Delivery operators in dense districts need a six-rotor aircraft that carries a parcel box from a kitchen or shop to a pick-up kiosk, so that small orders don't wait for a rider. Staff load the box and change the battery by hand between flights. The aircraft must see obstacles ahead and the landing spot below, land with nobody near, and leave the box standing on the kiosk.

The box is the operators' card carton. Its outside size is fixed, but its walls may be cut and folded to suit. The battery must suit the operators' 22.2 V chargers.

The maker builds small unmanned aircraft and sells through dealers, who replace damaged legs and propellers with hand tools. It has no composites shop, and can justify moulds only for small pieces.

| Need | Target or limit |
|---|---|
| Yearly volume | 200 |
| Payload, carton included | 2.5 kg |
| Carton, length × width × height | 310 × 230 × 179 mm |
| Mass with battery, without parcel | 4.5 kg |
| Power in loaded hover | 900 W |
| Loaded flight, a fifth of the charge kept | 0.31 h |
| Rotor speed | at most 6,000 rpm |
| Size over turning rotors | 1.25 m long, 1.15 m wide, 0.35 m high |
| Parcel held in flight | 3 g (75 N) |
| Touchdown, loaded | 0.5 m/s without damage |
| Carton misplaced at loading | 10 mm sideways, 8 mm lengthwise |
| Release after landing | within 1 s, drop at most 50 mm |
| One motor stops | controlled landing or slowed descent |
| Weather | −10 to 45 °C, light rain |

## Design

### What the parcel and the landing ask

I estimate 5.2 kg without the parcel, so 7.7 kg at take-off. Each rotor then lifts 7.7 × 9.81 / 6 = 12.6 N in hover.

I take a 0.5 m/s touchdown as 6 g, an estimate still to be tested. Each leg then pushes up with 7.7 × 9.81 × 6 / 4 = 113 N. This load, not flight, sizes the arms and the deck.

### Keeping rotors, legs and carton apart

The carton hangs under a flat centre frame. Four arms slope down to two side rails, each with three rotors and two legs. Propellers are 366 mm across and their shafts on a rail 374 mm apart, which leaves 8 mm between discs in plan.

| Choice | Alternative | Why it loses |
|---|---|---|
| Two rails on four arms | Six radial arms, one pair straight across | At 1.15 m width it takes 378 mm rotors, only 3% larger, and the middle arms' roots take the claws' place |
| | The same, one rotor ahead and one behind | It takes 411 mm rotors, but its front and rear arms take the places of the nose and the parachute bay |
| Middle rotors under the rails | Above them | At that height the arm's axis is 171 mm from the shaft, inside the 183 mm blade radius |
| Corner rotors above the rails | Below them | The leg's axis is 172 mm from the shaft |
| Short claws in slots in the carton's sides | Long arms reaching under it | Arms of about 180 mm instead of 18 mm give a sideways push ten times the moment |
| Link past dead centre | Servo straight on the claw's shaft | It would have to hold 0.53 N m in flight; the servo is rated at 0.4 |

The middle discs pass the legs with 14 mm to spare and the carton with 32 mm.

The middle and rear rotors of a side turn the same way, so yaw stays steerable after four of the six single motor failures, if thrust allows. Fully loaded, a stopped rear motor asks two others for 1.92 times hover thrust, and 6,000 rpm gives 1.90, so I don't expect to trim the aircraft after a front or rear motor stops. A parachute for 8 kg covers those cases where there is height for it to open. Lower down, the flight controller also stops the rotor diagonally opposite, gives up yaw and lands turning on four rotors, at 6 / 4 = 1.5 times hover thrust each; this is still to be tested.

### Thin tubes, thin plates

Carbon would be lighter, but the maker can't laminate it. I use aluminium with thin walls.

- **Arms:** 33 mm at the root, tapering to 24 mm, with a 0.8 mm wall at the root. At the clamp's mouth 113 N × 209 mm = 24 N m, over a section modulus of 636 mm³, gives 38 MPa.
- **Rails:** an 18 × 26 mm box with a 0.8 mm wall, its ends cranked in by 22°. A rotor's 24 N at 189 mm gives about 9 MPa at the knee. Stiffness is the harder question.
- **Centre frame:** two plates 24 mm apart. In a landing the deck is squeezed by 227 N × 200 mm / 25 mm = 1.8 kN. I estimate that 1.2 mm of 7075 buckles at about 2 kN, only a tenth above that. The deck is therefore 1.5 mm, which buckles at about 2 × (1.5 / 1.2)³ = 3.9 kN, for 34 g more. Landing and thrust both stretch the belly plate, so 0.8 mm serves; the parachute's opening, which squeezes it, is still to be tested.

A knuckle at each knee joins rail, arm and leg. The leg is held by one bolt and should break before the knuckle does; a side-load test must show it.

### Lift and charge

The six discs cover 0.63 m². Ideal hover needs 75.5 N × 7.1 m/s = 536 W, or 89 W a rotor. At three quarters efficiency that is 119 W at the shaft, or 0.26 N m at 4,350 rpm. The motor gives 0.35 N m continuously and 0.55 at peak. Peak torque draws 0.55 / 0.025 = 22 A from a 35 A controller. Thrust grows with speed squared, so 6,000 rpm gives (6,000 / 4,350)² = 1.9 times the weight.

With losses and electronics I expect 990 W from the pack. Six cells of 16 Ah hold 355 Wh; four fifths of that lasts 284 / 990 = 0.29 h.

### Holding a card box by its walls

Two claws, each with a ledge 32 mm wide, enter 50 mm slots where the carton's walls are folded double. At 3 g, with half of the foam pads' 10 N, each carries 42 N. On two plies that is 42 / (2 × 32) = 0.7 N/mm.

The parcel's weight pushes the link against a horn that lies 9° past dead centre on a stop. The lock therefore needs no current. Opening takes 114° at 400°/s, or 0.29 s. Flat guides stand 2.5 mm off the carton, and their feet lead in a box that is 12 mm aside. The slots forgive 9 mm lengthwise, the last 2 mm of it against their rounded corners.

### Pack, wires and rain

The pack drops into a well from above. The hand that lifts it squeezes two barbs free of the deck. Its plug floats 0.8 mm each way and bears 90 A, twice the hover current.

Supply and signal wires run inside the arms to speed controllers in the rails, whose walls and lids carry off the heat. Grommets line each hole where wires enter or leave a rail. The flight controller sits behind a 5 mm sill under a lapping cover, and the cables that leave it sideways climb over the sill beneath hoods.

### Pieces, materials and processes

| Pieces | Material | Process and what it asks |
|---|---|---|
| Side rails | aluminium 6061-T6 | Bent over a mandrel in temper T4, aged to T6, then milled; one 60 mm bend radius |
| Knuckles | aluminium A356 | Investment cast, socket bored; two mirrored hands |
| Arms | aluminium 6061-T6 | Turned, then hollowed from the root; bore steps down outward |
| Root clamps, motor seats, claws | aluminium 6061-T6 | Milled; faces reached in few set-ups |
| Legs, propellers | PA6-GF30 | Injection moulded; 800 legs and 600 propellers of each hand a year bear small moulds |
| Belly and deck plates | aluminium 7075-T6 | Laser-cut flat |
| Nose shells, covers, walls, gripper housings | PA12 | Nylon powder printed; no mould, so bosses and ducts are free |
| Gripper shafts | stainless steel 303 | Turned and ground tube |

Motors, speed controllers, servos, pack, parachute, cameras, computer and radios are bought.

### Building and repairing

1. Bond and rivet the knuckles to the rails and bond the arms into them; add speed controllers, motors and legs.
2. Fit power board, battery tray, walls and parachute bay to the belly plate.
3. Lower both side frames on, plug them in, add the grippers and close with the deck.
4. Add masts and antennas, then the nose, built apart, and the flight controller under its cover.
5. Fit parachute, propellers and pack.

A leg comes off with one bolt and a propeller with three screws. A motor's leads are soldered, so that job needs a bench.

### Against the brief

| Target | Verdict |
|---|---|
| 200 a year | Processes chosen for it; not costed |
| 2.5 kg payload | To be tested; about 1.9 times the loaded weight in thrust |
| Carton size | Met; it fits between guides 235 mm apart |
| 4.5 kg | Missed: about 5.2 kg, the price of aluminium |
| 900 W | Missed: about 990 W |
| 0.31 h | Missed: about 0.29 h |
| 22.2 V | Met, six cells |
| 6,000 rpm | Met in hover, 4,350; a cap at 6,000 must be set in the flight controller, as peak torque would reach 4,350 × √(0.55 / 0.26) = 6,300 |
| Size | Met: 1.10 × 1.03 × 0.32 m |
| Parcel at 3 g | To be tested on damp card |
| 0.5 m/s touchdown | To be tested; the deck buckles at about twice the estimated load, and the card sees nearly twice its flight load |
| Misplaced carton | Sideways met, 12 mm; 8 mm lengthwise to be tested, as the ledge then touches the slot's rounded corner |
| Release | Met: 0.29 s at the servo's rated speed, 41 mm drop |
| One motor stops | To be tested; a loaded front or rear failure relies on the parachute or, too low for it, on landing turning on four rotors |
| Legs and propellers by hand tools | Met |
| Seeing obstacles and the landing spot | To be tested, as is landing with nobody near; in the nose two cameras look ahead, and two look down beside an ultrasonic and a laser rangefinder |
| Heat, cold, rain | To be tested; motor windings are open to the air |

The weakest point is vibration. I estimate the side frames' first modes at 65 to 80 Hz, and hover is 4,350 / 60 = 72.5 Hz. Propellers are therefore balanced to 2 g mm, which leaves 0.4 N of shaking force each. The size limits would allow larger rotors and less power, but on longer, softer rails.

### Too heavy, and in tune with its rotors

The model that follows lacks the larger rotors and deeper rails below. Both points hold up its release, and so does the test of landing on four rotors.

- **Rotors:** At 420 mm and 8.0 kg, with 0.15 kg for deeper rails and an estimated 0.1 kg for longer blades and arms, they need 990 × 366 / 420 × (8.0 / 7.7)^1.5 = 914 W, still 2% too much, and hover at 56 Hz. They last 0.31 h with nothing in hand, to be measured in loaded hover. The legs must move further fore and aft, as 210 mm blades would strike legs 207 mm from the middle shafts. The longer, more sharply cranked rails must be deepened until a shake test finds no mode near 56 Hz, within 0.15 kg.
- **Mass and power:** Arms and plates together weigh less than the 0.7 kg to be lost, so bought carbon can't cure it. Would the buyer take 5.2 kg, plus these additions, and 914 W? Loaded, that reaches the parachute's 8 kg, so the built aircraft must be weighed.

design.py (build123d, millimetres) builds the pieces and their assembly, and ends with product, the parts list, where each made piece names the folder of its shop programs. Its other words: bodies: what moves as one, the first standing still; joins: how the copies of a body hold; joints: a tree, each at 0 in the pose drawn; stops: copies that meet at the end of a range; loops: pins that close a linkage; springs: their two ends; cables: drawn only; order: each copy with the way it comes from, and how far; show: about six seconds of the product at work; carries: the load of its use; yearly: how many are made in a year; spec: the ratings, loads, sizes and flows of such a product; drives: what moves each axis; tools: tool points with their payload; balances: it walks, flies, swims or balances; harnesses: wires and cables with their ends, holds and runs, cut to length. Part 1 of 3:

FILE: design.py
"""Six-rotor parcel aircraft. +x is its left, -y is forward, z is up from the soles of its feet."""
import functools
import math

from build123d import *


LOW = (Align.CENTER, Align.CENTER, Align.MIN)
HIGH = (Align.CENTER, Align.CENTER, Align.MAX)
M3_CLEAR, M25_CLEAR, M2_CLEAR = 3.4, 2.9, 2.4
PILOT, SMALL_PILOT = 2.3, 1.7  # for thread-forming screws 2.9 and 2.2
BOSS_D = 7
SKIN, THIN = 1.5, 1.2  # walls of the sintered covers and linings
BOND = 0.15  # glue line

RAIL_X, RAIL_Z = 330, 163
RAIL_W, RAIL_H, RAIL_WALL, RAIL_R = 18, 26, 0.8, 2
KNEE_Y, CRANK, KNEE_R = 192, 22, 60
RAIL_END, MOTOR_S, ESC_S = 207, 189, 108  # from the knee, along the cranked end
HATCH_YS, HATCH_L, HATCH_H, HATCH_R = (-71, 100), 32, 14, 2.5
LID_LAP, LID_T, WIRE_HATCH_Y, WIRE_HATCH_L = 2, 0.8, 21, 10
FEED_D = 16  # where the arm's wires enter the rail
TONGUE_H, CAP_T, CAP_PANEL = 7, 1.2, (11, 15)
GROMMET_OFF, GROMMET_D, KEY_HOLE = 34, 9, 6.2
RIVET_YS, RIVET_D, RIVET_HOLE = (156, 170), 2.4, 2.5

# Arms, measured along their axis from the rail's inner face
ARM_Y, ARM_SWEEP, ARM_DROOP = 183, 30, 18
ARM_ROOT, ARM_RING, RING_L, SOCKET_FLOOR, SOCKET_DEEP = 236, 43, 2, 11, 51
ARM_D, ARM_TIP_D, ARM_SHANK, ARM_WALL = 33, 24, 40, 0.8
SPIGOT_D, SPIGOT_WALL, ARM_DRILLS = 21, 1, (26, 25, 24, 23, 22)
SADDLE_T, SADDLE_BACK, SADDLE_ON, SADDLE_EDGE = BOND + 1.5, 41, 27, 4
BLEND_FROM, BLEND_TO, BLEND_W, LEG_POST_D, LEG_POST_IN, LEG_POST_TOP = 20, -10, 32, 14, 4.5, 14

# Root clamps
CLAMP_D, CLAMP_L, CLAMP_BACK, CLAMP_STOP_D, CLAMP_WAY_END = 36, 30, 2, 30, 2.3
CLAMP_BORE = ARM_D + 0.1
CHEEK_GAP, CHEEK_L, CHEEK_LOW = 24, 15, 14
CLAMP_PITCH, TOP_SCREW_IN, LOW_SCREW_IN, STEP_IN = 30, 8, 11, 6
EAR_W, EAR_LOW, EAR_L, SLIT, SLIT_L = 14, 25, 9, 2.5, 22
PINCH_LOW, PINCH_Z, ARM_RIVET_Z = 21.5, CLAMP_L - EAR_L / 2, 20
THREAD_DEEP, DRILL_DEEP = 6.5, 8.5

# Legs
LEG_X, LEG_Y, LEG_TOP, LEG_L = 322, 207, 146, 137
LEG_ROWS = [(0, 20, 16.8), (20, 20, 16.4), (50, 16.6, 13.4), (120, 14, 10.8), (LEG_L, 14, 10.5)]  # down, outside, bore
LEG_BOLT, LEG_SPIGOT_DS, LEG_SPIGOT_L, LEG_SPIGOT_BORE = 9, (16.3, 16.7), 20, 12.8  # tapered like the leg's bore, 0.1 under it
FOOT_D, FOOT_H, FOOT_GROOVE_D, FOOT_GROOVES = 22, 22, 19.6, (7, 11.5, 16)
SOLE_D, SOLE_T, SOLE_BEVEL, STEM_D, STEM_L, DRAIN_D = 16, 3, 1.5, 10.3, 16, 7

# Motors: 3510 outrunner, four M3 on a 25 circle, propeller seat with three M3 on a 12 circle
MOTOR_D, MOTOR_H, MOTOR_PCD, PROP_PCD, SHAFT_D = 41, 24, 25, 12, 4
STATOR_D, STATOR_Z, STACK, TUBE_D = 35, 8, 10, 14
BEARING_ZS = (2.5, 13)
SEAT_T, SEAT_CHEEK_T, SEAT_CHEEK_L, SEAT_CHEEK_H = 3, 1.5, 26, 22
SEAT_WINDOW_L, SEAT_WINDOW_H, SEAT_WINDOW_R, SEAT_BORE, SEAT_VENT_D, SEAT_VENT_AT = 18, 18.5, 4.5, 14, 5, (15, 8)

HUB_D, HUB_H, BLADE_EDGE = 24, 7, 0.8
HUB_PLATE_D, HUB_PLATE_T = 21, 1.5
BLADE_ROWS = [(9, 13, 10, 4.4), (24, 15, 19, 4.1), (44, 27, 23, 3.0), (70, 36, 19, 2.4), (100, 33, 15, 2.0),
              (135, 26, 12, 1.6), (165, 18, 10, 1.3), (183, 9, 9, 1.1)]  # radius, chord, pitch angle, thickness
CAMBER, BLADE_STATIONS = 0.04, [0, 0.2, 0.45, 0.7, 0.9, 1]
# middle and rear rotor of a side turn alike, so that yaw stays steerable after four of the six single motor failures
ROTORS = [("front left", -1, 48), ("middle left", 1, 13), ("rear left", 1, 52),
          ("rear right", -1, 15), ("middle right", -1, 18), ("front right", 1, -9)]  # hand (1: anticlockwise), blade's bearing
ESC_L, ESC_H, ESC_T = 28, 13, 7

FLOOR_Z, PLATE_T, DECK_T, BAY_H = 226, 0.8, 1.5, 24
BELLY_Z = FLOOR_Z - PLATE_T
DECK_Z = FLOOR_Z + BAY_H
TOP_Z = DECK_Z + DECK_T
PLATE_FRONT, PLATE_SIDE, TAIL_X, TAIL_Y = -111, 118, 58, 208
FRONT_WALL = [(28, -107), (50, -105), (63, -93), (90, -85), (98, -83)]
REAR_WALL = [(98, 83), (90, 86), (54, 110), (54, 150), (54, 195)]
FRONT_BOSSES, REAR_BOSSES = [FRONT_WALL[1], FRONT_WALL[3]], [REAR_WALL[1], REAR_WALL[3]]
BELLY_WINDOWS = [(0, 12, 60, 84), (0, 116, 60, 56), (0, 210, 68, 50)]  # x, y, width, length
TIE_PITCH = 9  # two holes for each cable tie
BAY_TIES = {"front left": (92, -67, 10), "left": (57, -10, 90), "rear left": (85, 50, 20), "rear right": (-85, 50, 155), "right": (-56, -5, 90),
            "front right": (-92, -67, 170), "left lock": (88, -17, 30), "right lock": (-88, 15, 170), "tail": (50, 48, 90), "chute": (46.5, 120, 90)}  # x, y, bearing
DECK_TIES = {"left mast": (88, -62, 25), "right mast": (-88, -62, 155), "radio": (62, -55, 90), "rod": (78, -74, -55), "helix": (90, 49, 35)}
CLAW_NOTCH = (14, 16)
PAD_AT, PAD_SIZE, PAD_R, PAD_T = (62, 66), (30, 20), 4, 7  # soft foam, drawn free; the carton squeezes the four by a quarter with 10 N
EYE_AT, EYE_D = (62, 84), 6  # parcel sensor
ANCHORS, BOLLARD_W, BOLLARD_H, BRIDLE_D = [(48, 15), (48, 98)], 6, 8, 3  # for the bridle
BOLLARD_HEEL, BOLLARD_REACH, BOLLARD_EYE, BOLLARD_MOUTH = 4, 6, 4, 6

# Battery, parachute and boards
BATTERY_W, BATTERY_L, BATTERY_H, BATTERY_Y = 75, 190, 63, 57.5
BATTERY_Z = FLOOR_Z + SKIN
BROW_L, BROW_Z, WELL_PLAY, RIB_PLAY = 18, 35, 0.5, 0.15
WELL_W, WELL_L, WELL_R, WELL_RIBS = BATTERY_W + 2 * WELL_PLAY, BATTERY_L + 2 * WELL_PLAY, 5, (26, 60)
COLLAR_H, COLLAR_EAR_T, FLARE, FLARE_H, SILL_H = 8, 2.5, 3, 5, 5
CATCH_W, CATCH_T, CATCH_GAP, CATCH_ROOT, BARB, BARB_H, BARB_ROOM = 28, 2, 2.7, 6, 1.5, 6, 0.4
CATCH_X = BATTERY_W / 2 + CATCH_GAP + CATCH_T + 0.1  # the edge of the deck that a barb hooks under
TRAY_BOSSES = [(45.5, -20), (45.5, 137)]
CHUTE_Y, CHUTE_D, CHUTE_H, CHUTE_PLUG, CHUTE_LUGS = 222, 100, 76, -50, [(14, -56), (51, -20)]
LAUNCHER_H, LID_SKIRT, FINGER_W, BEAD_DOWN, BEAD, NUT_HOLE = 16, 4, 12, 16, 0.8, 4.2
CHUTE_BORE, FINGERS, LID_CROWN = 96, 6, 3
POWER_W, POWER_L, POWER_Y, POWER_HOLES, SPACER_H = 84, 62, -72, [(37.5, -26.5), (37.5, 26.5)], 4
BOARD_T, BOARD_R = 1.6, 2
POWER_Z = FLOOR_Z + SPACER_H
PLUG_Y, PLUG_W, PLUG_L, PLUG_PITCH, PLUG_HOLE = -48, 22, 10, 11, 4.6
PLUG_Z, PLUG_EARS, PLUG_EAR_T, PLUG_FLOAT, PLUG_IN, PLUG_KEY, COLLAR_SCREW_X = 256, 30, 2.5, 0.8, 12, 3, 21
PIN_D, PIN_L, BRAID_BOW = 4.5, 8, 3.5
PLUG_H = BATTERY_Z + BROW_Z + PLUG_IN - PLUG_Z
FC_W, FC_L, FC_Y, FC_HOLES, DAMPER_H = 76, 37, -88, [(34, -14.5), (34, 14.5)], 7
FC_Z = TOP_Z + DAMPER_H
LINK_SLOT_Y, LINK_SLOT, LINK_XS = -65, (50, 8), (9, -9.5, -19.5)
COVER_W, COVER_FRONT, COVER_BACK, COVER_H, COVER_R, COVER_EARS = 92, -113.5, -58, 31, 7, [(50.5, -70)]
HOOD_OUT, HOOD_W, HOOD_H, HOOD_MOUTH, SEAL_T = 16, 25, 16, 5, 1

# Antennas
MAST_D, MAST_H, MAST_FOOT, LIMITER_D = 20, 19, 3, 4.5
PUCK_D, PUCK_H, HELIX_D, HELIX_H = 36, 15, 22, 44
ROD_ALONG, ROD_OFF, ROD_TOP, ROD_L, HOLDER_ALONG, HOLDER_L = 27, 28, 232, 106, 35, 8
BEACON_AT, BEACON_D, BEACON_H, BEACON_SCREW = (106, 7), 20, 63, (5, 0)
RADIO_AT, RADIO_SIZE = (66, -8), (24, 36, 10)

# Nose, measured from the middle of its rear face at the belly
NOSE_Y, NOSE_Z, NOSE_L, NOSE_SEAM = -114, 247, 155, 34
NOSE_ROWS = [(-NOSE_L, 59, 3, 44, 53), (0, 83, 7, 49, 57)]  # y, half width, chine, shoulder, crown
NOSE_FLAT, NOSE_R, NOSE_BACK, NOSE_RAKE = 39, 8, 29, 25
LENS_X, LENS_Z, LENS_D, LENS_RING_D = 45, 25, 12, 18  # M12 x 0.5 lens barrels
BEZEL_T, PANE_IN, PANE_DEEP = 4, 22, 1
BAR_Y, BAR_T, BAR_W, BAR_LOW, BAR_TOP, BAR_ARCH, BAR_SCREW_X = -152.5, 7, 110, 12, 36, (54, 28), 33
CAMERA_SIDE, CAMERA_PITCH, BARREL_L = 18, 14, 10.5
SONAR_AT, SONAR_D, SONAR_DROP = (17.5, -137), 16, 8
LANDING_AT, LANDING_DROP = (45, -116.5), 5
LIDAR_Y, LIDAR_SIZE = -87.5, (44, 14)
FIN_X, FIN_Y, FIN_FOOT, FIN_PITCH, FIN_T = 34, -53, (64, 8, 2.5), 54, 4
TANG_Y, TANG_L, TANG_H, STRIP_Y, STRIP_L = -4, 26, 7, -9, 34
FIN_OUTLINE = [(-17, 0), (18, 0), (-8, -49), (-20, -45)]
LID_SCREWS = [(59, -107), (70, -35), (27, -12)]
NOSE_RIB, RIB_T, RIB_H = [(17, -5), (27, -12), (42, -32), (70, -35)], 2, 26
GRILLE_AT, GRILLE_PITCH, GRILLE_D, GRILLE_COUNT = (0, -53), 4, 2.6, (12, 10)
PLENUM = (53, 44)
SWITCH_Y, SWITCH_Z, SWITCH_PANEL = -95, 55, 2.5  # the arming switch, ahead of the body and clear of the rotors
LOUVRE_X, LOUVRE_YS, LOUVRE_SIZE = 53, (-70, -61.5, -53, -44.5, -36), (14, 2)
PORT_Y, PORT_Z, PORT_SIZE, PORT_T = -65, 25, (32, 12), 1
FAN_AT, FAN_SIDE, FAN_T, FAN_PITCH, FAN_Z, FAN_BORE = (10, -53), 30, 10, 24, 6, 27.6
COMPUTER_Y, COMPUTER_Z, COMPUTER_SIZE, COMPUTER_HOLES = -54, 30, (92, 52), [(42, -22), (42, 22)]
SINK_L, SINK_W, SINK_H, SINK_BASE, SINK_FIN, SINK_FINS, MODULE_T = 56, 37.2, 8, 2, 1.2, 9, 3
MOUNT_W, MOUNT_T, MOUNT_H, MOUNT_R, POST_X, POST_W, POST_L = 54, 3, 52, 5, 23, 8, 10
MOUNT_SCREWS, MOUNT_WAY_Z, MOUNT_WAY_D, POST_HOLE = [(17, 10), (17, 27)], 17, 14, 6.5
MOUNT_WINDOW = (30, 14)

# Gripper, measured from the middle of its shaft
GRIP_X, GRIP_Z, GRIP_SHAFT_D, GRIP_SHAFT_BORE, END_PLAY = 126, 214, 6, 4.6, 0.3
GRIP_JOURNAL = GRIP_SHAFT_D - 0.04
GUIDE_Y, GUIDE_T, GUIDE_BAR, HUB_R = 42.5, 2.5, 3, 5.5
BUSH_D, BUSH_FLANGE = 8, 12
GUIDE_OUTLINE = [(-8.5, 7), (-8.5, -62), (1, -77), (12.5, -75), (12.5, -6), (6, 14), (-2, 14)]
GUIDE_SCREW_X, GUIDE_PITCH, GUIDE_HEAD = 2, 19, 14
CLAW_W, LEDGE, REACH, LEVER, LEVER_Y, LINK_ROOM = 12, 18, 20, 23, 1, 12
LEDGE_W, LEDGE_T, LEDGE_TAPER = 32, 5, (5, 4)
HORN, LINK, LINK_T, LINK_EYE, OVER_CENTRE, SERVO_TURN = 7.5, 22, 1.5, 3, 9, 114
SERVO_X = -HORN * math.cos(math.radians(OVER_CENTRE)) - math.sqrt(LINK**2 - (HORN * math.sin(math.radians(OVER_CENTRE)))**2)
HORN_TIP = (SERVO_X + HORN * math.cos(math.radians(OVER_CENTRE)), LEVER - HORN * math.sin(math.radians(OVER_CENTRE)))
SERVO_Y, SERVO_L, SERVO_W, SERVO_AXIS, SERVO_PITCH = 15, 35.5, 15, 9.5, 43
SERVO_MID = SERVO_AXIS - SERVO_L / 2
SPRING_DROP, SPRING_D, SPRING_SEAT, SPRING_FREE, MAGNET_UP = 11, 7, 2, 24, 16
CASE_IN, CASE_OUT, CASE_TOP, CASE_LOW, CASE_HALF, BRACE_T = -7.5, 20.5, 29.5, -12, 32, 6
SHIELD_TOP, SHIELD_LOW, SHIELD_HALVES, SHIELD_T = 31, -20, (40, 33), 1.5
GRIP_BOSSES, SHIELD_SCREW, SENSOR_SIZE = [(-13, -37), (-13, 37)], (16, 14), (5, 11, 4)

# Carton
CARTON_W, CARTON_L, CARTON_H, CARTON_Z, CARD = 230, 310, 179, 41, 1.5
CARTON_HOLE_Z, CARTON_HOLE_D, CLAW_SLOT = 161, 23, (50, 12)
CARTON_RIM_D, CARTON_FOLD = 27, 45
STITCH_X, STITCH_ZS = -105, (34, 101, 164)
FLAPS = {"left": [(-153, 0), (-80, 91), (-53, 76), (-43, 91), (4, 90), (34, 77), (153, 0)],
         "front": [(-112, 0), (-100, 25), (-13, 25), (112, 0)],
         "rear": [(-108, 0), (-38, 115), (-20, 40), (112, 0)]}  # the base's outer flaps, along and in from their creases


def both(points):
    """Each point and its twin on the other side of the aircraft."""
    return [(side * p[0], *p[1:]) for p in points for side in (1, -1)]


def spot(place, *point):
    return tuple((place * Pos(*point)).position)


def way(place, *direction):
    return tuple((place * Pos(*direction)).position - place.position)


def arm_place(sx, sy, along, droop=ARM_DROOP):
    """On an arm's axis: z points outboard, y up."""
    sweep, slope, tilt = (math.radians(a) for a in (ARM_SWEEP, ARM_DROOP, droop))
    level = Vector(sx * math.cos(sweep), sy * math.sin(sweep), 0)
    origin = Vector(sx * (RAIL_X - RAIL_W / 2), sy * ARM_Y, RAIL_Z) - (level * math.cos(slope) - Vector(0, 0, math.sin(slope))) * along
    return Plane(origin, (-level.Y, level.X, 0), level * math.cos(tilt) - Vector(0, 0, math.sin(tilt))).location


def root_point(corner, inward, across):
    return spot(arm_place(*corner, ARM_ROOT, 0), across, 0, -inward)[:2]


FLIP = Rot(180, 0, 0)
TO_LEFT, TO_RIGHT, TO_FRONT, TO_REAR = Rot(0, 90, 0), Rot(0, -90, 0), Rot(90, 0, 0), Rot(-90, 0, 0)  # where z then points
SIDES = [Rot(0, 0, 0), Rot(0, 0, 180)]
CORNERS = [(1, -1), (1, 1), (-1, 1), (-1, -1)]
RAILS = [side * Pos(RAIL_X, 0, RAIL_Z) for side in SIDES]
KNEES = [Pos(0, -KNEE_Y) * Rot(0, 0, 180 - CRANK), Pos(0, KNEE_Y) * Rot(0, 0, CRANK)]
RAIL_SEATS = [KNEES[0] * Pos(0, MOTOR_S, RAIL_H / 2), Pos(0, 0, -RAIL_H / 2) * Rot(0, 180, 0), KNEES[1] * Pos(0, MOTOR_S, RAIL_H / 2)]
RAIL_ESCS = [KNEES[0] * Pos(RAIL_WALL - RAIL_W / 2, ESC_S), Pos(-RAIL_W / 2, HATCH_YS[0]), KNEES[1] * Pos(RAIL_WALL - RAIL_W / 2, ESC_S)]
SEATS = [rail * seat for rail in RAILS for seat in RAIL_SEATS]
ESCS = [rail * esc for rail in RAILS for esc in RAIL_ESCS]
MOTORS = [seat * Pos(0, 0, SEAT_T) for seat in SEATS]
UPS = [round(way(seat, 0, 0, 1)[2]) for seat in SEATS]
BELLS = [Pos(motor.position) * Rot(0, 0, rotor[2]) * Rot(90 - 90 * up, 0, 0) for motor, rotor, up in zip(MOTORS, ROTORS, UPS)]
PROPS = [Pos(spot(bell, 0, 0, MOTOR_H + HUB_H / 2)) * Rot(0, 0, rotor[2]) for bell, rotor in zip(BELLS, ROTORS)]
MOTOR_SCREWS = [(MOTOR_PCD / 2, 0, 0), (-MOTOR_PCD / 2, 0, 0), (0, MOTOR_PCD / 2, -RAIL_WALL), (0, -MOTOR_PCD / 2, -RAIL_WALL)]
PROP_SCREWS = [spot(Rot(0, 0, 120 * k), PROP_PCD / 2, 0, 0)[:2] for k in range(3)]
ROOTS = [arm_place(*corner, ARM_ROOT) for corner in CORNERS]
LEGS = [Pos(sx * LEG_X, sy * LEG_Y) for sx, sy in CORNERS]
IN_KNEE = Pos(RAIL_X, KNEE_Y, RAIL_Z).inverse()
KNEE_SOCKET, KNEE_LEG = IN_KNEE * arm_place(1, 1, ARM_RING), IN_KNEE * Pos(LEG_X, LEG_Y, LEG_TOP)
KNEE_POST = KNEE_LEG * Rot(0, 0, CRANK) * Pos(-LEG_POST_IN, 0)
TOP_SCREWS = [root_point(corner, TOP_SCREW_IN, s * CLAMP_PITCH / 2) for corner in CORNERS for s in (1, -1)]
LOW_SCREWS = [root_point(corner, LOW_SCREW_IN, s * CLAMP_PITCH / 2) for corner in CORNERS for s in (1, -1)]
POST_SCREWS = both([(POST_X, NOSE_Y + POST_HOLE)])
MASTS = [Pos(*root_point((sx, sy), TOP_SCREW_IN, 0), TOP_Z) * Rot(0, 0, 90 - 90 * sx + sx * sy * ARM_SWEEP) for sx, sy in ((1, -1), (-1, -1), (1, 1))]
MAST_EARS = [mast * Pos(0, s * CLAMP_PITCH / 2) for mast in MASTS for s in (1, -1)]
HOLDER = arm_place(1, -1, ARM_ROOT - HOLDER_ALONG, 0)
ROD = Pos(*spot(arm_place(1, -1, ARM_ROOT - ROD_ALONG, 0), -ROD_OFF, 0, 0)[:2], ROD_TOP)
GRIPS = [side * Pos(GRIP_X, 0, GRIP_Z) for side in SIDES]
SERVOS = [grip * Pos(SERVO_X, SERVO_Y, LEVER) * TO_FRONT for grip in GRIPS]
WALL_SCREWS = [*both(FRONT_BOSSES + REAR_BOSSES + TRAY_BOSSES), *both([(x, CHUTE_Y + y) for x, y in CHUTE_LUGS]),
               *[spot(grip, *boss, 0)[:2] for grip in GRIPS for boss in GRIP_BOSSES]]
POWER_SCREWS = both([(x, POWER_Y + y) for x, y in POWER_HOLES])
BEACON_SCREWS = [(BEACON_AT[0] + x, BEACON_AT[1] + y) for x, y in both([BEACON_SCREW])]
FC_SCREWS = both([(x, FC_Y + y) for x, y in FC_HOLES])
COLLAR_SCREWS = both([(COLLAR_SCREW_X, PLUG_Y)])
GUIDE_SCREWS = [(GUIDE_SCREW_X, s * GUIDE_PITCH / 2) for s in (1, -1)]
NOSE = Pos(0, NOSE_Y, NOSE_Z)
NOSE_FLARE = math.degrees(math.atan((NOSE_ROWS[1][1] - NOSE_ROWS[0][1]) / NOSE_L))
PORTS = [Pos(s * (NOSE_ROWS[1][1] + PORT_Y * math.tan(math.radians(NOSE_FLARE))), PORT_Y, PORT_Z) * Rot(0, 0, s * (90 - NOSE_FLARE)) * TO_FRONT * Pos(0, 0, -0.6) for s in (1, -1)]
CAMERAS = [*[NOSE * Pos(s * LENS_X, BAR_Y + BAR_T, LENS_Z) * TO_REAR for s in (1, -1)],
           *[NOSE * Pos(*at, BARREL_L - LANDING_DROP) for at in both([LANDING_AT])]]
CAMERA_SCREWS = [(CAMERA_PITCH / 2, CAMERA_PITCH / 2), (-CAMERA_PITCH / 2, -CAMERA_PITCH / 2)]
COMPUTER = NOSE * Pos(0, COMPUTER_Y, COMPUTER_Z)
FAN = NOSE * Pos(*FAN_AT, FAN_Z)
SWITCH = NOSE * Pos(0, SWITCH_Y, SWITCH_Z)
FAN_SCREWS = [(FAN_PITCH / 2, FAN_PITCH / 2), (-FAN_PITCH / 2, -FAN_PITCH / 2)]
FINS = [NOSE * Pos(s * FIN_X, FIN_Y) for s in (1, -1)]
CARTON_WALLS = {"front": (0, CARTON_L), "left": (90, CARTON_W), "rear": (180, CARTON_L), "right": (270, CARTON_W)}


# ---------------------------------------------------------------- side frames

def rail_bar(width, height, radius, points):
    """A rounded bar along a cranked line that starts toward +y."""
    with BuildPart() as bar:
        with BuildLine() as line:
            FilletPolyline(*points, radius=KNEE_R)
        heading = (Vector(points[1]) - Vector(points[0])).normalized()
        with BuildSketch(Plane(points[0], heading.cross(Vector(0, 0, 1)), heading)):
            RectangleRounded(width, height, radius)
        sweep(path=line.wire())
    return bar.part


def make_side_rail():
    line = [spot(KNEES[0], 0, RAIL_END, 0), (0, -KNEE_Y, 0), (0, KNEE_Y, 0), spot(KNEES[1], 0, RAIL_END, 0)]
    outside = rail_bar(RAIL_W, RAIL_H, RAIL_R, line)
    inside = rail_bar(RAIL_W - 2 * RAIL_WALL, RAIL_H - 2 * RAIL_WALL, RAIL_R - RAIL_WALL, line)
    with BuildPart() as rail:
        add(outside)
        add(inside, mode=Mode.SUBTRACT)
        with BuildSketch(Plane.YZ):
            with Locations(*[(y, 0) for y in HATCH_YS]):
                RectangleRounded(HATCH_L, HATCH_H, HATCH_R)
            with Locations((WIRE_HATCH_Y, 0)):
                RectangleRounded(WIRE_HATCH_L, HATCH_H, HATCH_R)
            with Locations((ARM_Y, 0), (-ARM_Y, 0)):
                Circle(FEED_D / 2)
        extrude(amount=-RAIL_W, mode=Mode.SUBTRACT)
        for seat in RAIL_SEATS:
            with Locations(*[seat * Pos(0, s * MOTOR_PCD / 2, -RAIL_H / 2) for s in (1, -1)]):
                Cylinder(M3_CLEAR / 2, RAIL_H, align=LOW, mode=Mode.SUBTRACT)
                Cylinder(KEY_HOLE / 2, RAIL_H, align=HIGH, mode=Mode.SUBTRACT)  # lets the screw and its key in
            with Locations(seat * Pos(0, -GROMMET_OFF)):
                Cylinder(GROMMET_D / 2, 4, mode=Mode.SUBTRACT)
        with Locations(*[(0, s * y, -RAIL_H / 2) for y in RIVET_YS for s in (1, -1)]):
            Cylinder(RIVET_HOLE / 2, 4, mode=Mode.SUBTRACT)
    return rail.part


def make_rail_lid():
    return block(HATCH_H + 2 * LID_LAP, HATCH_L + 2 * LID_LAP, LID_T, HATCH_R)


def make_wire_lid():
    return block(HATCH_H + 2 * LID_LAP, WIRE_HATCH_L + 2 * LID_LAP, LID_T, HATCH_R)


def make_rail_cap():
    """Shuts the rail's end; its tongue carries the speed controller in, and holds the heat spreader to the wall."""
    inset, wall, deep = RAIL_WALL + BOND, RAIL_W / 2 - RAIL_WALL - BOND, RAIL_END - ESC_S
    back = RAIL_WALL + ESC_T - RAIL_W / 2
    with BuildPart() as cap:
        with BuildSketch():
            RectangleRounded(RAIL_W, RAIL_H, RAIL_R)
        extrude(amount=CAP_T)
        chamfer(cap.edges().group_by(Axis.Z)[-1], 0.5)
        with BuildSketch(Plane.XY.offset(CAP_T)):
            RectangleRounded(*CAP_PANEL, 1.5)
        extrude(amount=-0.3, mode=Mode.SUBTRACT)
        with BuildSketch():
            RectangleRounded(RAIL_W - 2 * inset, RAIL_H - 2 * inset, RAIL_R - inset)
            RectangleRounded(RAIL_W - 2 * inset - 2 * SKIN, RAIL_H - 2 * inset - 2 * SKIN, 0.5, mode=Mode.SUBTRACT)
        extrude(amount=-2.2)
        chamfer(cap.faces().sort_by(Axis.Z)[0].outer_wire().edges(), 0.4)
        with BuildSketch(Plane.XZ):
            Polygon((wall, -deep - 10), (wall, 10 - deep), (back, 6 - deep), (back, -deep - 6), align=None)
            offset(amount=-1, kind=Kind.INTERSECTION, mode=Mode.SUBTRACT)
            with Locations((wall, 0)):
                Rectangle(SKIN, deep, align=(Align.MAX, Align.MAX))
        extrude(amount=TONGUE_H / 2, both=True)
    return cap.part


def knee_bar(grow, more=0, radius=None):
    """The rail's outside round a knee, grown all round and run on past the saddle's ends."""
    line = [(0, -SADDLE_BACK - more, 0), (0, 0, 0), spot(Rot(0, 0, CRANK), 0, SADDLE_ON + more, 0)]
    return rail_bar(RAIL_W + 2 * grow, RAIL_H + 2 * grow, radius or RAIL_R + grow, line)


def socket_bore():
    """The bore for the arm's spigot and its wires, with its lead-in."""
    r = SPIGOT_D / 2 + BOND
    return KNEE_SOCKET * turned([(0, 0), (r + 0.4, 0), (r, 0.4), (r, SOCKET_DEEP), (0, SOCKET_DEEP)])


@functools.cache
def knuckle_casting():
    """Saddle round the inside of a knee, with the arm's socket, the leg's spigot and the post that ties this to both flanges."""
    # the wax die's corner radii of 0.8 are left out
    sleeve, rail = knee_bar(SADDLE_T), knee_bar(BOND, 20, RAIL_R)
    with BuildPart() as post:
        with Locations(KNEE_POST):
            Cylinder(LEG_POST_D / 2, RAIL_Z + LEG_POST_TOP - LEG_TOP, align=LOW)
        fillet(post.edges().group_by(Axis.Z)[-1], 4)
        chamfer(post.edges().group_by(Axis.Z)[0], 2)
    with BuildPart() as socket:
        for along, width in ((ARM_RING, ARM_TIP_D), (BLEND_FROM, ARM_TIP_D), (BLEND_TO, BLEND_W)):
            with BuildSketch(Plane(KNEE_SOCKET).offset(ARM_RING - along)):
                Ellipse(width / 2, ARM_TIP_D / 2)
        loft(ruled=True)
        split(bisect_by=Plane.YZ.offset(RAIL_R - RAIL_W / 2 - 0.5), keep=Keep.BOTTOM)
    with BuildPart() as knuckle:
        add(sleeve)
        with BuildSketch():
            Polygon((SADDLE_EDGE, -50), (30, -50), (30, 40), spot(Rot(0, 0, CRANK), SADDLE_EDGE, 40, 0)[:2], (SADDLE_EDGE, 1), align=None)
        extrude(amount=RAIL_H, both=True, mode=Mode.SUBTRACT)
        with Locations(KNEE_LEG):
            Cone(*(d / 2 for d in LEG_SPIGOT_DS), LEG_SPIGOT_L, align=HIGH)
        chamfer(knuckle.edges().group_by(Axis.Z)[0], 0.6)
        with Locations(KNEE_LEG):
            Cylinder(LEG_ROWS[0][1] / 2, 7, align=LOW)
        add([socket.part, post.part])
        add(rail, mode=Mode.SUBTRACT)
        with Locations(KNEE_LEG * Pos(0, 0, 2)):
            Cylinder(LEG_SPIGOT_BORE / 2, LEG_SPIGOT_L + 2, align=HIGH, mode=Mode.SUBTRACT)
    return knuckle.part


@functools.cache
def make_knuckle_a():
    casting, bore = knuckle_casting(), socket_bore()
    with BuildPart() as knuckle:
        add(casting)
        add(bore, mode=Mode.SUBTRACT)
        with Locations(KNEE_LEG * Pos(0, 0, -LEG_BOLT) * TO_LEFT):
            Cylinder(M3_CLEAR / 2, 20, mode=Mode.SUBTRACT)
        with Locations(*[(0, y - KNEE_Y, -RAIL_H / 2) for y in RIVET_YS]):
            Cylinder(RIVET_HOLE / 2, 6, mode=Mode.SUBTRACT)
    return knuckle.part


def make_knuckle_b():
    other = make_knuckle_a()
    with BuildPart() as knuckle:
        add(other)
        mirror(about=Plane.XZ, mode=Mode.REPLACE)
    return knuckle.part


def turned(profile):
    """A solid of revolution about z from its (radius, z) corners."""
    with BuildPart() as piece:
        with BuildSketch(Plane.XZ):
            with BuildLine():
                Polyline(*profile, close=True)
            make_face()
        revolve(axis=Axis.Z)
    return piece.part


def arm_steps():
    """Size and depth of each drill that hollows the arm where no boring bar reaches."""
    shoulder = ARM_ROOT - ARM_RING - RING_L
    taper = (ARM_D - ARM_TIP_D) / (shoulder - ARM_SHANK)
    return [(size, min(round(ARM_SHANK + (ARM_D - 2 * ARM_WALL - size) / taper), shoulder - 3)) for size in ARM_DRILLS]


def arm_profiles():
    """The arm's outside and its bore, from the root outward."""
    shoulder, tip = ARM_ROOT - ARM_RING - RING_L, ARM_ROOT - SOCKET_FLOOR
    root, small, spigot = ARM_D / 2, ARM_TIP_D / 2, SPIGOT_D / 2
    outside = [(root - 0.3, 0), (root, 0.3), (root, ARM_SHANK), (small, shoulder), (spigot, shoulder), (spigot, tip - 0.3), (spigot - 0.3, tip)]
    steps = [(size / 2, deep) for size, deep in arm_steps()] + [(spigot - SPIGOT_WALL, tip)]
    bore = [(root - ARM_WALL, 0), (root - ARM_WALL, ARM_SHANK)]
    for (r, deep), (after, _) in zip(steps, steps[1:]):
        bore += [(r, deep), (after, deep + (r - after) * math.tan(math.radians(20)))]
    return outside, bore + steps[-1:]


def make_arm():
    outside, bore = arm_profiles()
    tube = turned(outside + bore[::-1])
    with BuildPart() as arm:
        add(tube)
        with Locations(Pos(0, 0, ARM_RIVET_Z) * TO_LEFT):
            Hole(RIVET_HOLE / 2)
    return arm.part


def make_arm_ring():
    with BuildPart() as ring:
        Cylinder(ARM_TIP_D / 2 + 0.2, RING_L, align=LOW)
        Hole(SPIGOT_D / 2 + 0.15)
    return ring.part


def cheek_top():
    """Height of the clamp's cheeks above the arm's axis, where the deck's face meets the ring."""
    slope = math.radians(ARM_DROOP)
    return (DECK_Z - ROOTS[0].position.Z - CLAMP_BACK * math.sin(slope)) / math.cos(slope)


def make_root_clamp():
    """Sleeve for the arm, on two cheeks that stand between the plates. Only its mouth is slit and pinched; two rivets pin the arm."""
    level = Rot(-ARM_DROOP, 0, 0)
    top, low = DECK_Z - ROOTS[0].position.Z, FLOOR_Z - ROOTS[0].position.Z
    with BuildPart() as clamp:
        with BuildSketch(Plane.XY.offset(-CLAMP_BACK)):
            Circle(CLAMP_D / 2)
        extrude(amount=CLAMP_BACK + CLAMP_L)
        with BuildSketch(Plane.XY.offset(CLAMP_L)) as ears:
            Circle(CLAMP_D / 2)
            Rectangle(EAR_W, EAR_LOW, align=(Align.CENTER, Align.MAX))
            fillet(ears.vertices().group_by(Axis.Y)[1], 3.5)
        extrude(amount=-CLAMP_L)
        with Locations((0, -CLAMP_D / 2 - 0.1, CLAMP_L - EAR_L)):  # the ears stay outboard of the carton
            Box(CLAMP_D, EAR_LOW, CLAMP_L, align=(Align.CENTER, Align.MAX, Align.MAX), mode=Mode.SUBTRACT)
        with BuildSketch():
            with Locations((0, (cheek_top() - CHEEK_LOW) / 2)):
                Rectangle(CLAMP_D, cheek_top() + CHEEK_LOW)
        extrude(amount=-CHEEK_L)
        with Locations((0, 0, -CLAMP_BACK)):
            Box(CHEEK_GAP, 2 * CLAMP_D, CHEEK_L, align=HIGH, mode=Mode.SUBTRACT)
        Cylinder(CLAMP_STOP_D / 2, CLAMP_WAY_END, align=HIGH, mode=Mode.SUBTRACT)
        Cylinder(CLAMP_BORE / 2, CLAMP_L, align=LOW, mode=Mode.SUBTRACT)
        with Locations((0, 0, CLAMP_L)):
            Cone(CLAMP_BORE / 2, CLAMP_BORE / 2 + 0.4, 0.4, align=HIGH, mode=Mode.SUBTRACT)
        with Locations(Pos(0, cheek_top(), -CLAMP_BACK) * level):  # face for the deck
            Box(50, 20, 30, align=(Align.CENTER, Align.MIN, Align.MAX), mode=Mode.SUBTRACT)
        with Locations(level * Pos(0, low, -STEP_IN)):  # face for the belly plate
            Box(50, 20, 30, align=(Align.CENTER, Align.MAX, Align.MAX), mode=Mode.SUBTRACT)
        with BuildSketch(Plane.XZ):
            with Locations((0, CLAMP_L)):
                SlotOverall(2 * SLIT_L, SLIT, rotation=90)
        extrude(amount=EAR_LOW, mode=Mode.SUBTRACT)
        with Locations(Pos(0, 0, ARM_RIVET_Z) * TO_LEFT):
            Hole(RIVET_HOLE / 2)
        for s in (1, -1):
            add(tapped(3, level * Pos(s * CLAMP_PITCH / 2, top, -TOP_SCREW_IN) * TO_REAR), mode=Mode.SUBTRACT)
            add(tapped(3, level * Pos(s * CLAMP_PITCH / 2, low, -LOW_SCREW_IN) * TO_FRONT), mode=Mode.SUBTRACT)
        with Locations(Pos(0, -PINCH_LOW, PINCH_Z) * TO_LEFT):
            Cylinder(M3_CLEAR / 2, EAR_W, align=LOW, mode=Mode.SUBTRACT)
            Cylinder(1.5, EAR_W, align=HIGH, mode=Mode.SUBTRACT)
    return clamp.part


def tapped(d, mouth, thread=THREAD_DEEP, deep=DRILL_DEEP):
    """The room of a blind tapped hole with its tap drill, down from its mouth."""
    core = (d - {2: 0.4, 2.5: 0.45, 3: 0.5}[d]) / 2
    return mouth * turned([(0, 0), (d / 2, 0), (d / 2, -thread), (core, -thread), (core, 0.6 * core - deep), (0, -deep)])


def make_leg():
    tube = turned([(d / 2, -z) for z, d, _ in LEG_ROWS] + [(d / 2, -z) for z, _, d in LEG_ROWS[::-1]])
    with BuildPart() as leg:
        add(tube)
        with Locations(Pos(0, 0, -LEG_BOLT) * TO_LEFT):
            Hole(M3_CLEAR / 2)
    return leg.part


def foot_profiles():
    """The foot's ribbed outside and its bore, from the sole upward."""
    r, root, floor = FOOT_D / 2, FOOT_GROOVE_D / 2, LEG_TOP - LEG_L - SOLE_T
    ribs = [p for z in FOOT_GROOVES for p in ((r, z - 1.2), (root, z - 0.6), (root, z + 0.6), (r, z + 1.2))]
    leg = LEG_ROWS[-1][1] / 2
    return ([(r - 1.5, 0), (r, 1.5), *ribs, (r, FOOT_H - 2), (r - 2, FOOT_H)],
            [(STEM_D / 2 - 0.2, 0), (STEM_D / 2 - 0.12, floor), (leg - 0.3, floor), (leg - 0.15, FOOT_H)])


def make_foot():
    outside, bore = foot_profiles()
    return turned(outside + bore[::-1])


def plug_profile():
    """The foot plug's outside, from its bevelled sole upward."""
    sole, stem, top = SOLE_D / 2, STEM_D / 2, SOLE_T + STEM_L
    return [(sole - SOLE_BEVEL, 0), (sole, SOLE_BEVEL), (sole, SOLE_T), (stem, SOLE_T), (stem, top - 0.5), (stem - 0.5, top)]


def make_foot_plug():
    return turned([(DRAIN_D / 2, 0), *plug_profile(), (DRAIN_D / 2, SOLE_T + STEM_L)])


def make_motor_seat():
    """A disc for the motor on two windowed cheeks that straddle the rail and are bonded to it."""
    with BuildPart() as seat:
        with Locations(*both([(RAIL_W / 2 + BOND + SEAT_CHEEK_T / 2, 0)])):
            Box(SEAT_CHEEK_T, SEAT_CHEEK_L, SEAT_CHEEK_H, align=HIGH)
        with BuildSketch(Plane.YZ):
            RectangleRounded(SEAT_WINDOW_L, SEAT_WINDOW_H, SEAT_WINDOW_R, align=(Align.CENTER, Align.MAX))
        extrude(amount=MOTOR_D, both=True, mode=Mode.SUBTRACT)
        with BuildSketch():
            Circle(MOTOR_D / 2)
            Circle(SEAT_BORE / 2, mode=Mode.SUBTRACT)
            with PolarLocations(MOTOR_PCD / 2, 4):
                Circle(M3_CLEAR / 2, mode=Mode.SUBTRACT)
            with GridLocations(2 * SEAT_VENT_AT[0], 2 * SEAT_VENT_AT[1], 2, 2):
                Circle(SEAT_VENT_D / 2, mode=Mode.SUBTRACT)
        extrude(amount=SEAT_T)
    return seat.part


def blade_line(row, hand, face):
    """Points across a blade from trailing to leading edge: on its back (1), camber line (0) or face (-1)."""
    r, chord, pitch, thick = row
    points, drop = [], max(0, chord / 2 * math.sin(math.radians(pitch)) - HUB_H / 2 + 1.7)  # the blade stays under the hub's top
    for f in BLADE_STATIONS:
        belly = math.sin(math.pi * f**1.6)
        along = (f - 0.5) * chord
        rise = CAMBER * chord * belly + face * (BLADE_EDGE + (thick - BLADE_EDGE) * belly) / 2
        points.append((r, hand * along * math.cos(math.radians(pitch)), along * math.sin(math.radians(pitch)) + rise - drop))
    return points


def propeller_blank(hand):
    """Hub and three blades, before the holes."""
    sections = []
    for row in BLADE_ROWS:
        back, face = blade_line(row, hand, 1), blade_line(row, hand, -1)
        curves = [Edge.make_spline([Vector(p) for p in side], parameters=BLADE_STATIONS) for side in (back, face)]
        sections.append(Face(Wire([curves[0], Edge.make_line(back[-1], face[-1]), curves[1], Edge.make_line(face[0], back[0])])))
    with BuildPart() as blade:
        loft(sections)
    hub = turned([(0, -HUB_H / 2), (HUB_D / 2 - 0.1, -HUB_H / 2), (HUB_D / 2, -2), (HUB_D / 2, 0.9), (HUB_D / 2 - 0.1, HUB_H / 2), (0, HUB_H / 2)])
    with BuildPart() as blank:
        add(hub, rotation=(0, 0, 60))
        with PolarLocations(0, 3):
            add(blade.part)
    return blank.part


def hub_cores():
    """Screw holes and the pockets that keep the hub's wall even, all drafted toward its top."""
    with BuildPart() as cores:
        with Locations(*PROP_SCREWS):
            Cone(1.6, 1.7, HUB_H)
        with Locations((0, 0, HUB_H / 2)), PolarLocations(7, 3, 60):
            Cone(2.4, 2.6, HUB_H - 2, align=HIGH)
    return cores.part


def propeller(hand):
    blank, cores = propeller_blank(hand), hub_cores()
    with BuildPart() as prop:
        add(blank)
        add(cores, mode=Mode.SUBTRACT)
        Hole(SHAFT_D / 2)
    return prop.part


def make_propeller_ccw():
    return propeller(1)


def make_propeller_cw():
    return propeller(-1)


def make_hub_plate():
    """Spreads the screws' clamp over the nylon hub."""
    with BuildPart() as plate:
        with BuildSketch():
            Circle(HUB_PLATE_D / 2)
            with Locations(*PROP_SCREWS):
                Circle(M3_CLEAR / 2, mode=Mode.SUBTRACT)
        extrude(amount=HUB_PLATE_T)
    return plate.part


# ---------------------------------------------------------------- centre frame

def plate_sketch(edge_in, front, clamp_screws, ties):
    """Outline and screw holes that both plates share; edge_in is where the plate ends at the root clamps."""
    wide, straight = CLAMP_D / 2 + 1.5, GUIDE_Y + GUIDE_T + 1.5
    half = [(50, front), (66, -97), root_point((1, -1), edge_in, -wide), root_point((1, -1), edge_in, wide), (PLATE_SIDE, -straight),
            (PLATE_SIDE, straight), root_point((1, 1), edge_in, -wide), root_point((1, 1), edge_in, wide), (92, 91), (TAIL_X, 113), (TAIL_X, TAIL_Y)]
    with BuildSketch() as plate:
        Polygon(*half, *[(-x, y) for x, y in half[::-1]], align=None)
        fillet(plate.vertices(), 3)
        tie_holes = [spot(Pos(x, y) * Rot(0, 0, bearing), 0, s * TIE_PITCH / 2, 0) for x, y, bearing in ties.values() for s in (1, -1)]
        with Locations(*clamp_screws, *POST_SCREWS, *WALL_SCREWS, *both(ANCHORS), *tie_holes):
            Circle(M3_CLEAR / 2, mode=Mode.SUBTRACT)
    return plate.sketch


def make_belly_plate():
    blank = plate_sketch(STEP_IN + 0.5, NOSE_Y, LOW_SCREWS, BAY_TIES)
    with BuildPart() as plate:
        with BuildSketch():
            add(blank)
            with Locations(*POWER_SCREWS):
                Circle(M3_CLEAR / 2, mode=Mode.SUBTRACT)
            with Locations(EYE_AT):
                Circle(EYE_D / 2, mode=Mode.SUBTRACT)
            with Locations(*both([(PLATE_SIDE, 0)])):
                RectangleRounded(*CLAW_NOTCH, 2, mode=Mode.SUBTRACT)
            for x, y, width, length in BELLY_WINDOWS:
                with Locations((x, y)):
                    RectangleRounded(width, length, 8, mode=Mode.SUBTRACT)
        extrude(amount=PLATE_T)
    return plate.part


def make_deck_plate():
    blank = plate_sketch(TOP_SCREW_IN - 5, PLATE_FRONT, TOP_SCREWS, DECK_TIES)
    with BuildPart() as plate:
        with BuildSketch():
            add(blank)
            with Locations((0, BATTERY_Y)):
                RectangleRounded(WELL_W + 0.6, WELL_L + 0.6, WELL_R, mode=Mode.SUBTRACT)
                RectangleRounded(2 * CATCH_X, CATCH_W + 6, 1, mode=Mode.SUBTRACT)
            with Locations((0, PLUG_Y - PLUG_L / 2 - 1)):
                RectangleRounded(PLUG_EARS + 2, 2 * PLUG_L, 1, align=(Align.CENTER, Align.MIN), mode=Mode.SUBTRACT)
            with Locations((0, LINK_SLOT_Y)):
                RectangleRounded(*LINK_SLOT, 3, mode=Mode.SUBTRACT)
            with Locations((0, CHUTE_Y)):
                Circle(CHUTE_D / 2 + 0.5, mode=Mode.SUBTRACT)
            for d, places in ((NUT_HOLE, FC_SCREWS + both(COVER_EARS)), (M3_CLEAR, BEACON_SCREWS + COLLAR_SCREWS)):
                with Locations(*places):
                    Circle(d / 2, mode=Mode.SUBTRACT)
        extrude(amount=DECK_T)
    return plate.part


def bay_wall(line, bosses):
    """A wall that spaces the plates and shuts the bay; turned over, it serves the other side."""
    with BuildPart() as wall:
        with BuildSketch():
            for a, b in zip(line, line[1:]):
                SlotCenterPoint(((a[0] + b[0]) / 2, (a[1] + b[1]) / 2), b, THIN)
            with Locations(*bosses):
                Circle(BOSS_D / 2)
                Circle(PILOT / 2, mode=Mode.SUBTRACT)
        extrude(amount=BAY_H / 2, both=True)
    return wall.part


def make_front_wall():
    return bay_wall(FRONT_WALL, FRONT_BOSSES)


def make_rear_wall():
    return bay_wall(REAR_WALL, REAR_BOSSES)


def make_battery_tray():
    """Lines the well. Its ribs take the pack's side loads, and its fork bears the floating plug."""
    plug, pocket, corner = PLUG_Y - BATTERY_Y, CATCH_X + BARB + 0.5, (Align.CENTER, Align.MIN, Align.MAX)
    reach, rib_x, rib_y = -WELL_L / 2 - plug + PLUG_L / 2, *WELL_RIBS
    ribs = [turn * place for turn in SIDES for s in (1, -1) for place in (Pos(WELL_W / 2, s * rib_y), Pos(s * rib_x, WELL_L / 2) * Rot(0, 0, 90))]
    with BuildPart() as tray:
        with BuildSketch():
            RectangleRounded(WELL_W + 2 * THIN, WELL_L + 2 * THIN, WELL_R + THIN)
            for x, y in both(TRAY_BOSSES):
                SlotCenterPoint((0.94 * x, y - BATTERY_Y), (x, y - BATTERY_Y), BOSS_D)
            RectangleRounded(WELL_W - 12, WELL_L - 12, WELL_R, mode=Mode.SUBTRACT)
        extrude(amount=BAY_H)
        with Locations((0, 0, BAY_H)):
            Box(2 * (pocket + THIN), CATCH_W + 6 + 2 * THIN, BARB_H + 1 + THIN, align=HIGH)
            Box(2 * pocket, CATCH_W + 6, BARB_H + 1, align=HIGH, mode=Mode.SUBTRACT)  # room for the barbs
        with Locations(*both([(COLLAR_SCREW_X - 3, plug - PLUG_L / 2, BAY_H)])):
            Box(BOSS_D + 6, reach, 9, align=corner)
        with Locations(*both([(PLUG_EARS / 2 - 2, plug - PLUG_L / 2, PLUG_Z - FLOOR_Z)])):
            Box(4, PLUG_L, PLUG_Z - DECK_Z + 9, align=corner)
        with BuildSketch(Plane.XY.offset(SKIN)):
            RectangleRounded(WELL_W, WELL_L, WELL_R)
        extrude(amount=BAY_H, mode=Mode.SUBTRACT)
        with BuildSketch(*[Plane(rib * TO_FRONT) for rib in ribs]):
            Polygon((0.5, 1), (0.5, BAY_H), (RIB_PLAY - WELL_PLAY, BAY_H - 6), (RIB_PLAY - WELL_PLAY, 1), align=None)
        extrude(amount=1.5, both=True)
        with Locations(*[(x, y - BATTERY_Y) for x, y in both(TRAY_BOSSES) + COLLAR_SCREWS]):
            Hole(PILOT / 2)
    return tray.part


def well_funnel(wall, height):
    """The flared mouth of the well, grown by a wall."""
    with BuildPart() as funnel:
        for z, out in ((0, wall), (COLLAR_H - FLARE_H, wall), (COLLAR_H, wall + FLARE), (height, wall + FLARE)):
            with BuildSketch(Plane.XY.offset(z)):
                RectangleRounded(WELL_W + 2 * out, WELL_L + 2 * out, WELL_R + out)
        loft(ruled=True)
    return funnel.part


def make_well_collar():
    """Leads the pack in and keeps the deck's water out; its hood holds the plug down and leaves it free sideways."""
    plug, ears, wide = PLUG_Y - BATTERY_Y, PLUG_Z + PLUG_EAR_T + 0.3 - TOP_Z, CATCH_X + BARB + 0.5
    outside, inside = well_funnel(SKIN, COLLAR_H + 0.5), well_funnel(0, 2 * COLLAR_H)
    with BuildPart() as collar:
        add(outside)
        Box(2 * (wide + SKIN), CATCH_W + 6 + 2 * SKIN, COLLAR_H - FLARE_H + 1, align=LOW)
        with Locations((0, plug + 2)):
            Box(PLUG_EARS + 5, PLUG_L + 9, ears + 2.5, align=LOW)
        with BuildSketch():
            with Locations((0, plug)):
                SlotCenterToCenter(2 * COLLAR_SCREW_X, BOSS_D + 1)
                with GridLocations(2 * COLLAR_SCREW_X, 0, 2, 1):
                    Circle(M3_CLEAR / 2, mode=Mode.SUBTRACT)
        extrude(amount=COLLAR_EAR_T)
        add(inside, mode=Mode.SUBTRACT)
        Box(2 * wide, CATCH_W + 6, 2 * COLLAR_H, align=LOW, mode=Mode.SUBTRACT)
        with Locations((0, plug)):
            Box(PLUG_EARS + 2 * PLUG_FLOAT, PLUG_L + 2 * PLUG_FLOAT, ears, align=LOW, mode=Mode.SUBTRACT)
            Box(PLUG_W + 2 * PLUG_FLOAT, PLUG_L + 2 * PLUG_FLOAT, 2 * COLLAR_H, align=LOW, mode=Mode.SUBTRACT)
    return collar.part


def make_battery_clip():
    """Sits astride the pack, whose top is z = 0. The hand that lifts the pack squeezes both barbs free of the deck; they have room under it, so that a tall pack latches too."""
    side, barb = BATTERY_W / 2 + BOND, DECK_Z - BARB_ROOM - BATTERY_Z - BATTERY_H
    inner, outer = BATTERY_W / 2 + CATCH_GAP, BATTERY_W / 2 + CATCH_GAP + CATCH_T
    with BuildPart() as clip:
        with BuildSketch(Plane.XZ) as half:
            Polygon((0, 0), (side, 0), (side, -CATCH_ROOT), (inner, -CATCH_ROOT), (inner, barb - BARB_H), (inner + 1, barb - BARB_H),
                    (CATCH_X + BARB, barb - 1.1), (CATCH_X + BARB, barb - 0.25), (CATCH_X + 0.2, barb), (outer, barb), (outer, CATCH_T), (0, CATCH_T), align=None)
            fillet(half.vertices().sort_by_distance((outer, CATCH_T, 0))[0], 4)
            fillet(half.vertices().sort_by_distance((inner, -CATCH_ROOT, 0))[0], 1.5)
            with Locations((outer - 0.4, barb + 14)), GridLocations(0, 4, 1, 3):
                Circle(1)  # ridges for the fingers
            mirror(about=Plane.YZ)
        extrude(amount=CATCH_W / 2, both=True)
    return clip.part

def make_parachute_bay():
    with BuildPart() as bay:
        Cylinder(CHUTE_BORE / 2 + THIN, CHUTE_H, align=LOW)
        with Locations((0, 0, CHUTE_H)):
            Cylinder(CHUTE_D / 2, BEAD_DOWN + 3, align=HIGH)
        with BuildSketch():
            for x, y in both(CHUTE_LUGS):
                SlotCenterPoint((0.9 * x, 0.9 * y), (x, y), BOSS_D)
            with Locations(*both(CHUTE_LUGS)):
                Circle(PILOT / 2, mode=Mode.SUBTRACT)
        extrude(amount=BAY_H)
        with Locations((0, 0, SKIN)):
            Cylinder(CHUTE_BORE / 2, CHUTE_H, align=LOW, mode=Mode.SUBTRACT)
        Hole(CHUTE_D / 2 - 10)
        with Locations(Rot(0, 0, CHUTE_PLUG) * Pos(CHUTE_D / 2, 0, BAY_H / 2) * TO_LEFT):
            Cylinder(5, 8, mode=Mode.SUBTRACT)  # for the trigger's plug
        with Locations((0, -CHUTE_D / 2, CHUTE_H)):
            Box(16, 8, 10, align=HIGH, mode=Mode.SUBTRACT)  # the bridle leaves here
        with BuildSketch(Plane.XZ):  # groove for the lid's fingers
            with Locations((CHUTE_D / 2, CHUTE_H - BEAD_DOWN)):
                Polygon((0.5, -1.5), (0.5, 1.5), (-BEAD - 0.05, 0.35), (-BEAD - 0.05, -0.35), align=None)
        revolve(axis=Axis.Z, mode=Mode.SUBTRACT)
    return bay.part


def make_parachute_lid():
    """Lies on the packed canopy. The beads of its fingers slope both ways, so that the ejector throws it off."""
    r, tip, low = CHUTE_D / 2 + 0.2, CHUTE_D / 2 - BEAD, -BEAD_DOWN - 1.5
    cap = turned([(0, LID_CROWN), (r - 12, LID_CROWN), (r, THIN), (r + THIN, 0), (r + THIN, low), (r + 0.2, low), (tip, -BEAD_DOWN - 0.3), (tip, -BEAD_DOWN + 0.3),
                  (r, -BEAD_DOWN + 0.3 + r - tip), (r, 0), (r - 2.5, 0), (r - 12, LID_CROWN - THIN), (0, LID_CROWN - THIN)])
    with BuildPart() as lid:
        add(cap)
        with BuildSketch(Plane.XY.offset(-LID_SKIRT)):
            Circle(r + 2)
            with PolarLocations(r, FINGERS):
                Rectangle(6, FINGER_W, mode=Mode.SUBTRACT)
        extrude(amount=low, mode=Mode.SUBTRACT)
    return lid.part


def cover_outline(inset):
    with BuildSketch() as plan:
        with Locations((0, (COVER_BACK + COVER_FRONT) / 2 - FC_Y)):
            RectangleRounded(COVER_W - 2 * inset, COVER_BACK - COVER_FRONT - 2 * inset, COVER_R - inset)
    return plan.sketch


def cover_body(inset):
    """The cover's skin with a hood on each side, or the room inside."""
    plan = cover_outline(inset)
    with BuildPart() as body:
        extrude(plan, amount=COVER_H - inset)
        fillet(body.edges().group_by(Axis.Z)[-1], 5 - inset)
        with BuildSketch(Plane.XZ) as hoods:
            Rectangle(COVER_W + 2 * (HOOD_OUT - inset), HOOD_H - inset, align=(Align.CENTER, Align.MIN))
            fillet(hoods.vertices().group_by(Axis.Y)[-1], 8 - inset)
        extrude(amount=HOOD_W / 2 - inset, both=True)
    return body.part


def mount_arch(grow):
    """The nose mount's outline above the deck, grown all round."""
    with BuildSketch(Plane.XZ.offset(FC_Y - NOSE_Y)) as arch:
        Rectangle(MOUNT_W + 2 * grow, FLOOR_Z + MOUNT_H + grow - TOP_Z, align=(Align.CENTER, Align.MIN))
        fillet(arch.vertices().group_by(Axis.Y)[-1], MOUNT_R + grow)
    return arch.sketch


def make_cover_seal():
    """Foam tape round the nose mount, drawn as the cover squeezes it."""
    outside, inside = mount_arch(SEAL_T), mount_arch(0)
    with BuildPart() as seal:
        extrude(outside, amount=-MOUNT_T)
        extrude(inside, amount=-MOUNT_T, mode=Mode.SUBTRACT)
    return seal.part


def make_top_cover():
    """Laps over the sill and seals on the nose mount. The cables climb over the sill under its hoods, so that rain drips off outside."""
    skin, room, arch = cover_body(0), cover_body(THIN), mount_arch(SEAL_T)
    with BuildPart() as cover:
        add(skin)
        with BuildSketch():
            with Locations(*both([(x, y - FC_Y) for x, y in COVER_EARS])):
                RectangleRounded(13, 9, 2)
                Circle(M3_CLEAR / 2, mode=Mode.SUBTRACT)
        extrude(amount=2)
        add(room, mode=Mode.SUBTRACT)
        extrude(arch, amount=MOUNT_T + 0.4, both=True, mode=Mode.SUBTRACT)
        with Locations(*both([(COVER_W / 2 + HOOD_OUT, 0)])):
            Box(6, HOOD_W - 2 * THIN, HOOD_MOUTH, align=LOW, mode=Mode.SUBTRACT)
    return cover.part


def make_cover_sill():
    """A dam round the flight controller and the slot under it; its ends are sealed to the nose mount."""
    outside, inside = cover_outline(THIN + 0.4), cover_outline(2 * THIN + 0.4)
    front, ahead = PLATE_FRONT - FC_Y, (Align.CENTER, Align.MAX)
    with BuildSketch() as room:
        add(inside)
        with Locations((0, front + THIN)):
            Rectangle(COVER_W, 10, align=ahead, mode=Mode.SUBTRACT)
            Rectangle(MOUNT_W + 2, 10)
    with BuildPart() as sill:
        with BuildSketch():
            add(outside)
            add(room.sketch, mode=Mode.SUBTRACT)
            with Locations((0, front)):
                Rectangle(COVER_W, 10, align=ahead, mode=Mode.SUBTRACT)
        extrude(amount=SILL_H)
    return sill.part


def make_antenna_mast():
    with BuildPart() as mast:
        with BuildSketch():
            SlotCenterToCenter(CLAMP_PITCH, 10, rotation=90)
            with Locations((0, CLAMP_PITCH / 2), (0, -CLAMP_PITCH / 2)):
                Circle(LIMITER_D / 2 + BOND, mode=Mode.SUBTRACT)
        extrude(amount=MAST_FOOT)
        Cylinder(MAST_D / 2, MAST_H, align=LOW)
        Hole(MAST_D / 2 - 2.5)
        with Locations((-MAST_D / 2, 0)):
            Box(10, 11, 12, align=LOW, mode=Mode.SUBTRACT)  # cable way, inboard
    return mast.part


def make_rod_holder():
    """Collar on the front left arm, with an upright eye for the rod antenna."""
    x, top, z = spot(HOLDER.inverse() * ROD, 0, 0, -3)
    with BuildPart() as holder:
        with Locations(Rot(ARM_DROOP, 0, 0)):
            Cylinder(ARM_D / 2 + 2, HOLDER_L)
        with BuildSketch(Plane.XZ.offset(-top)):
            SlotCenterPoint((0.8 * x, 0), (0.6 * x, 1), HOLDER_L - 2)
            with Locations((x, z)):
                Circle(7.5)
                Circle(5.5 + BOND, mode=Mode.SUBTRACT)
        extrude(amount=8)
        with Locations(Rot(ARM_DROOP, 0, 0)):
            Hole(ARM_D / 2 + BOND)
    return holder.part


def make_anchor_bollard():
    """A closed eye behind its screw. A leg of the bridle is spliced through it, and stays there whichever way the canopy pulls."""
    r = BOLLARD_H / 2
    with BuildPart() as bollard:
        with BuildSketch(Plane.YZ):
            with Locations((BOLLARD_REACH, r)):
                Circle(r)
                Rectangle(BOLLARD_HEEL + BOLLARD_REACH, BOLLARD_H, align=(Align.MAX, Align.CENTER))
        extrude(amount=BOLLARD_W / 2, both=True)
        with Locations(*[Pos(0, BOLLARD_REACH, r) * turn * Pos(0, 0, BOLLARD_W / 2) for turn in (TO_LEFT, TO_RIGHT)]):
            CounterSinkHole(BOLLARD_EYE / 2, BOLLARD_MOUTH / 2, counter_sink_angle=90)
        Hole(M3_CLEAR / 2)
    return bollard.part


def board(width, length, holes, pins=()):
    with BuildPart() as card:
        with BuildSketch():
            RectangleRounded(width, length, BOARD_R)
            with Locations(*holes):
                Circle(1.6, mode=Mode.SUBTRACT)
            for pin in pins:
                with Locations(pin):
                    Circle(PLUG_HOLE / 2, mode=Mode.SUBTRACT)
        extrude(amount=BOARD_T)
    return card.part


def make_power_board():
    return board(POWER_W, POWER_L, both(POWER_HOLES), both([(PLUG_PITCH / 2, PLUG_Y - POWER_Y)]))


def make_flight_controller():
    return board(FC_W, FC_L, both(FC_HOLES))


def make_parcel_pad():
    with BuildPart() as pad:
        with BuildSketch():
            RectangleRounded(*PAD_SIZE, PAD_R)
        extrude(amount=PAD_T)
    return pad.part
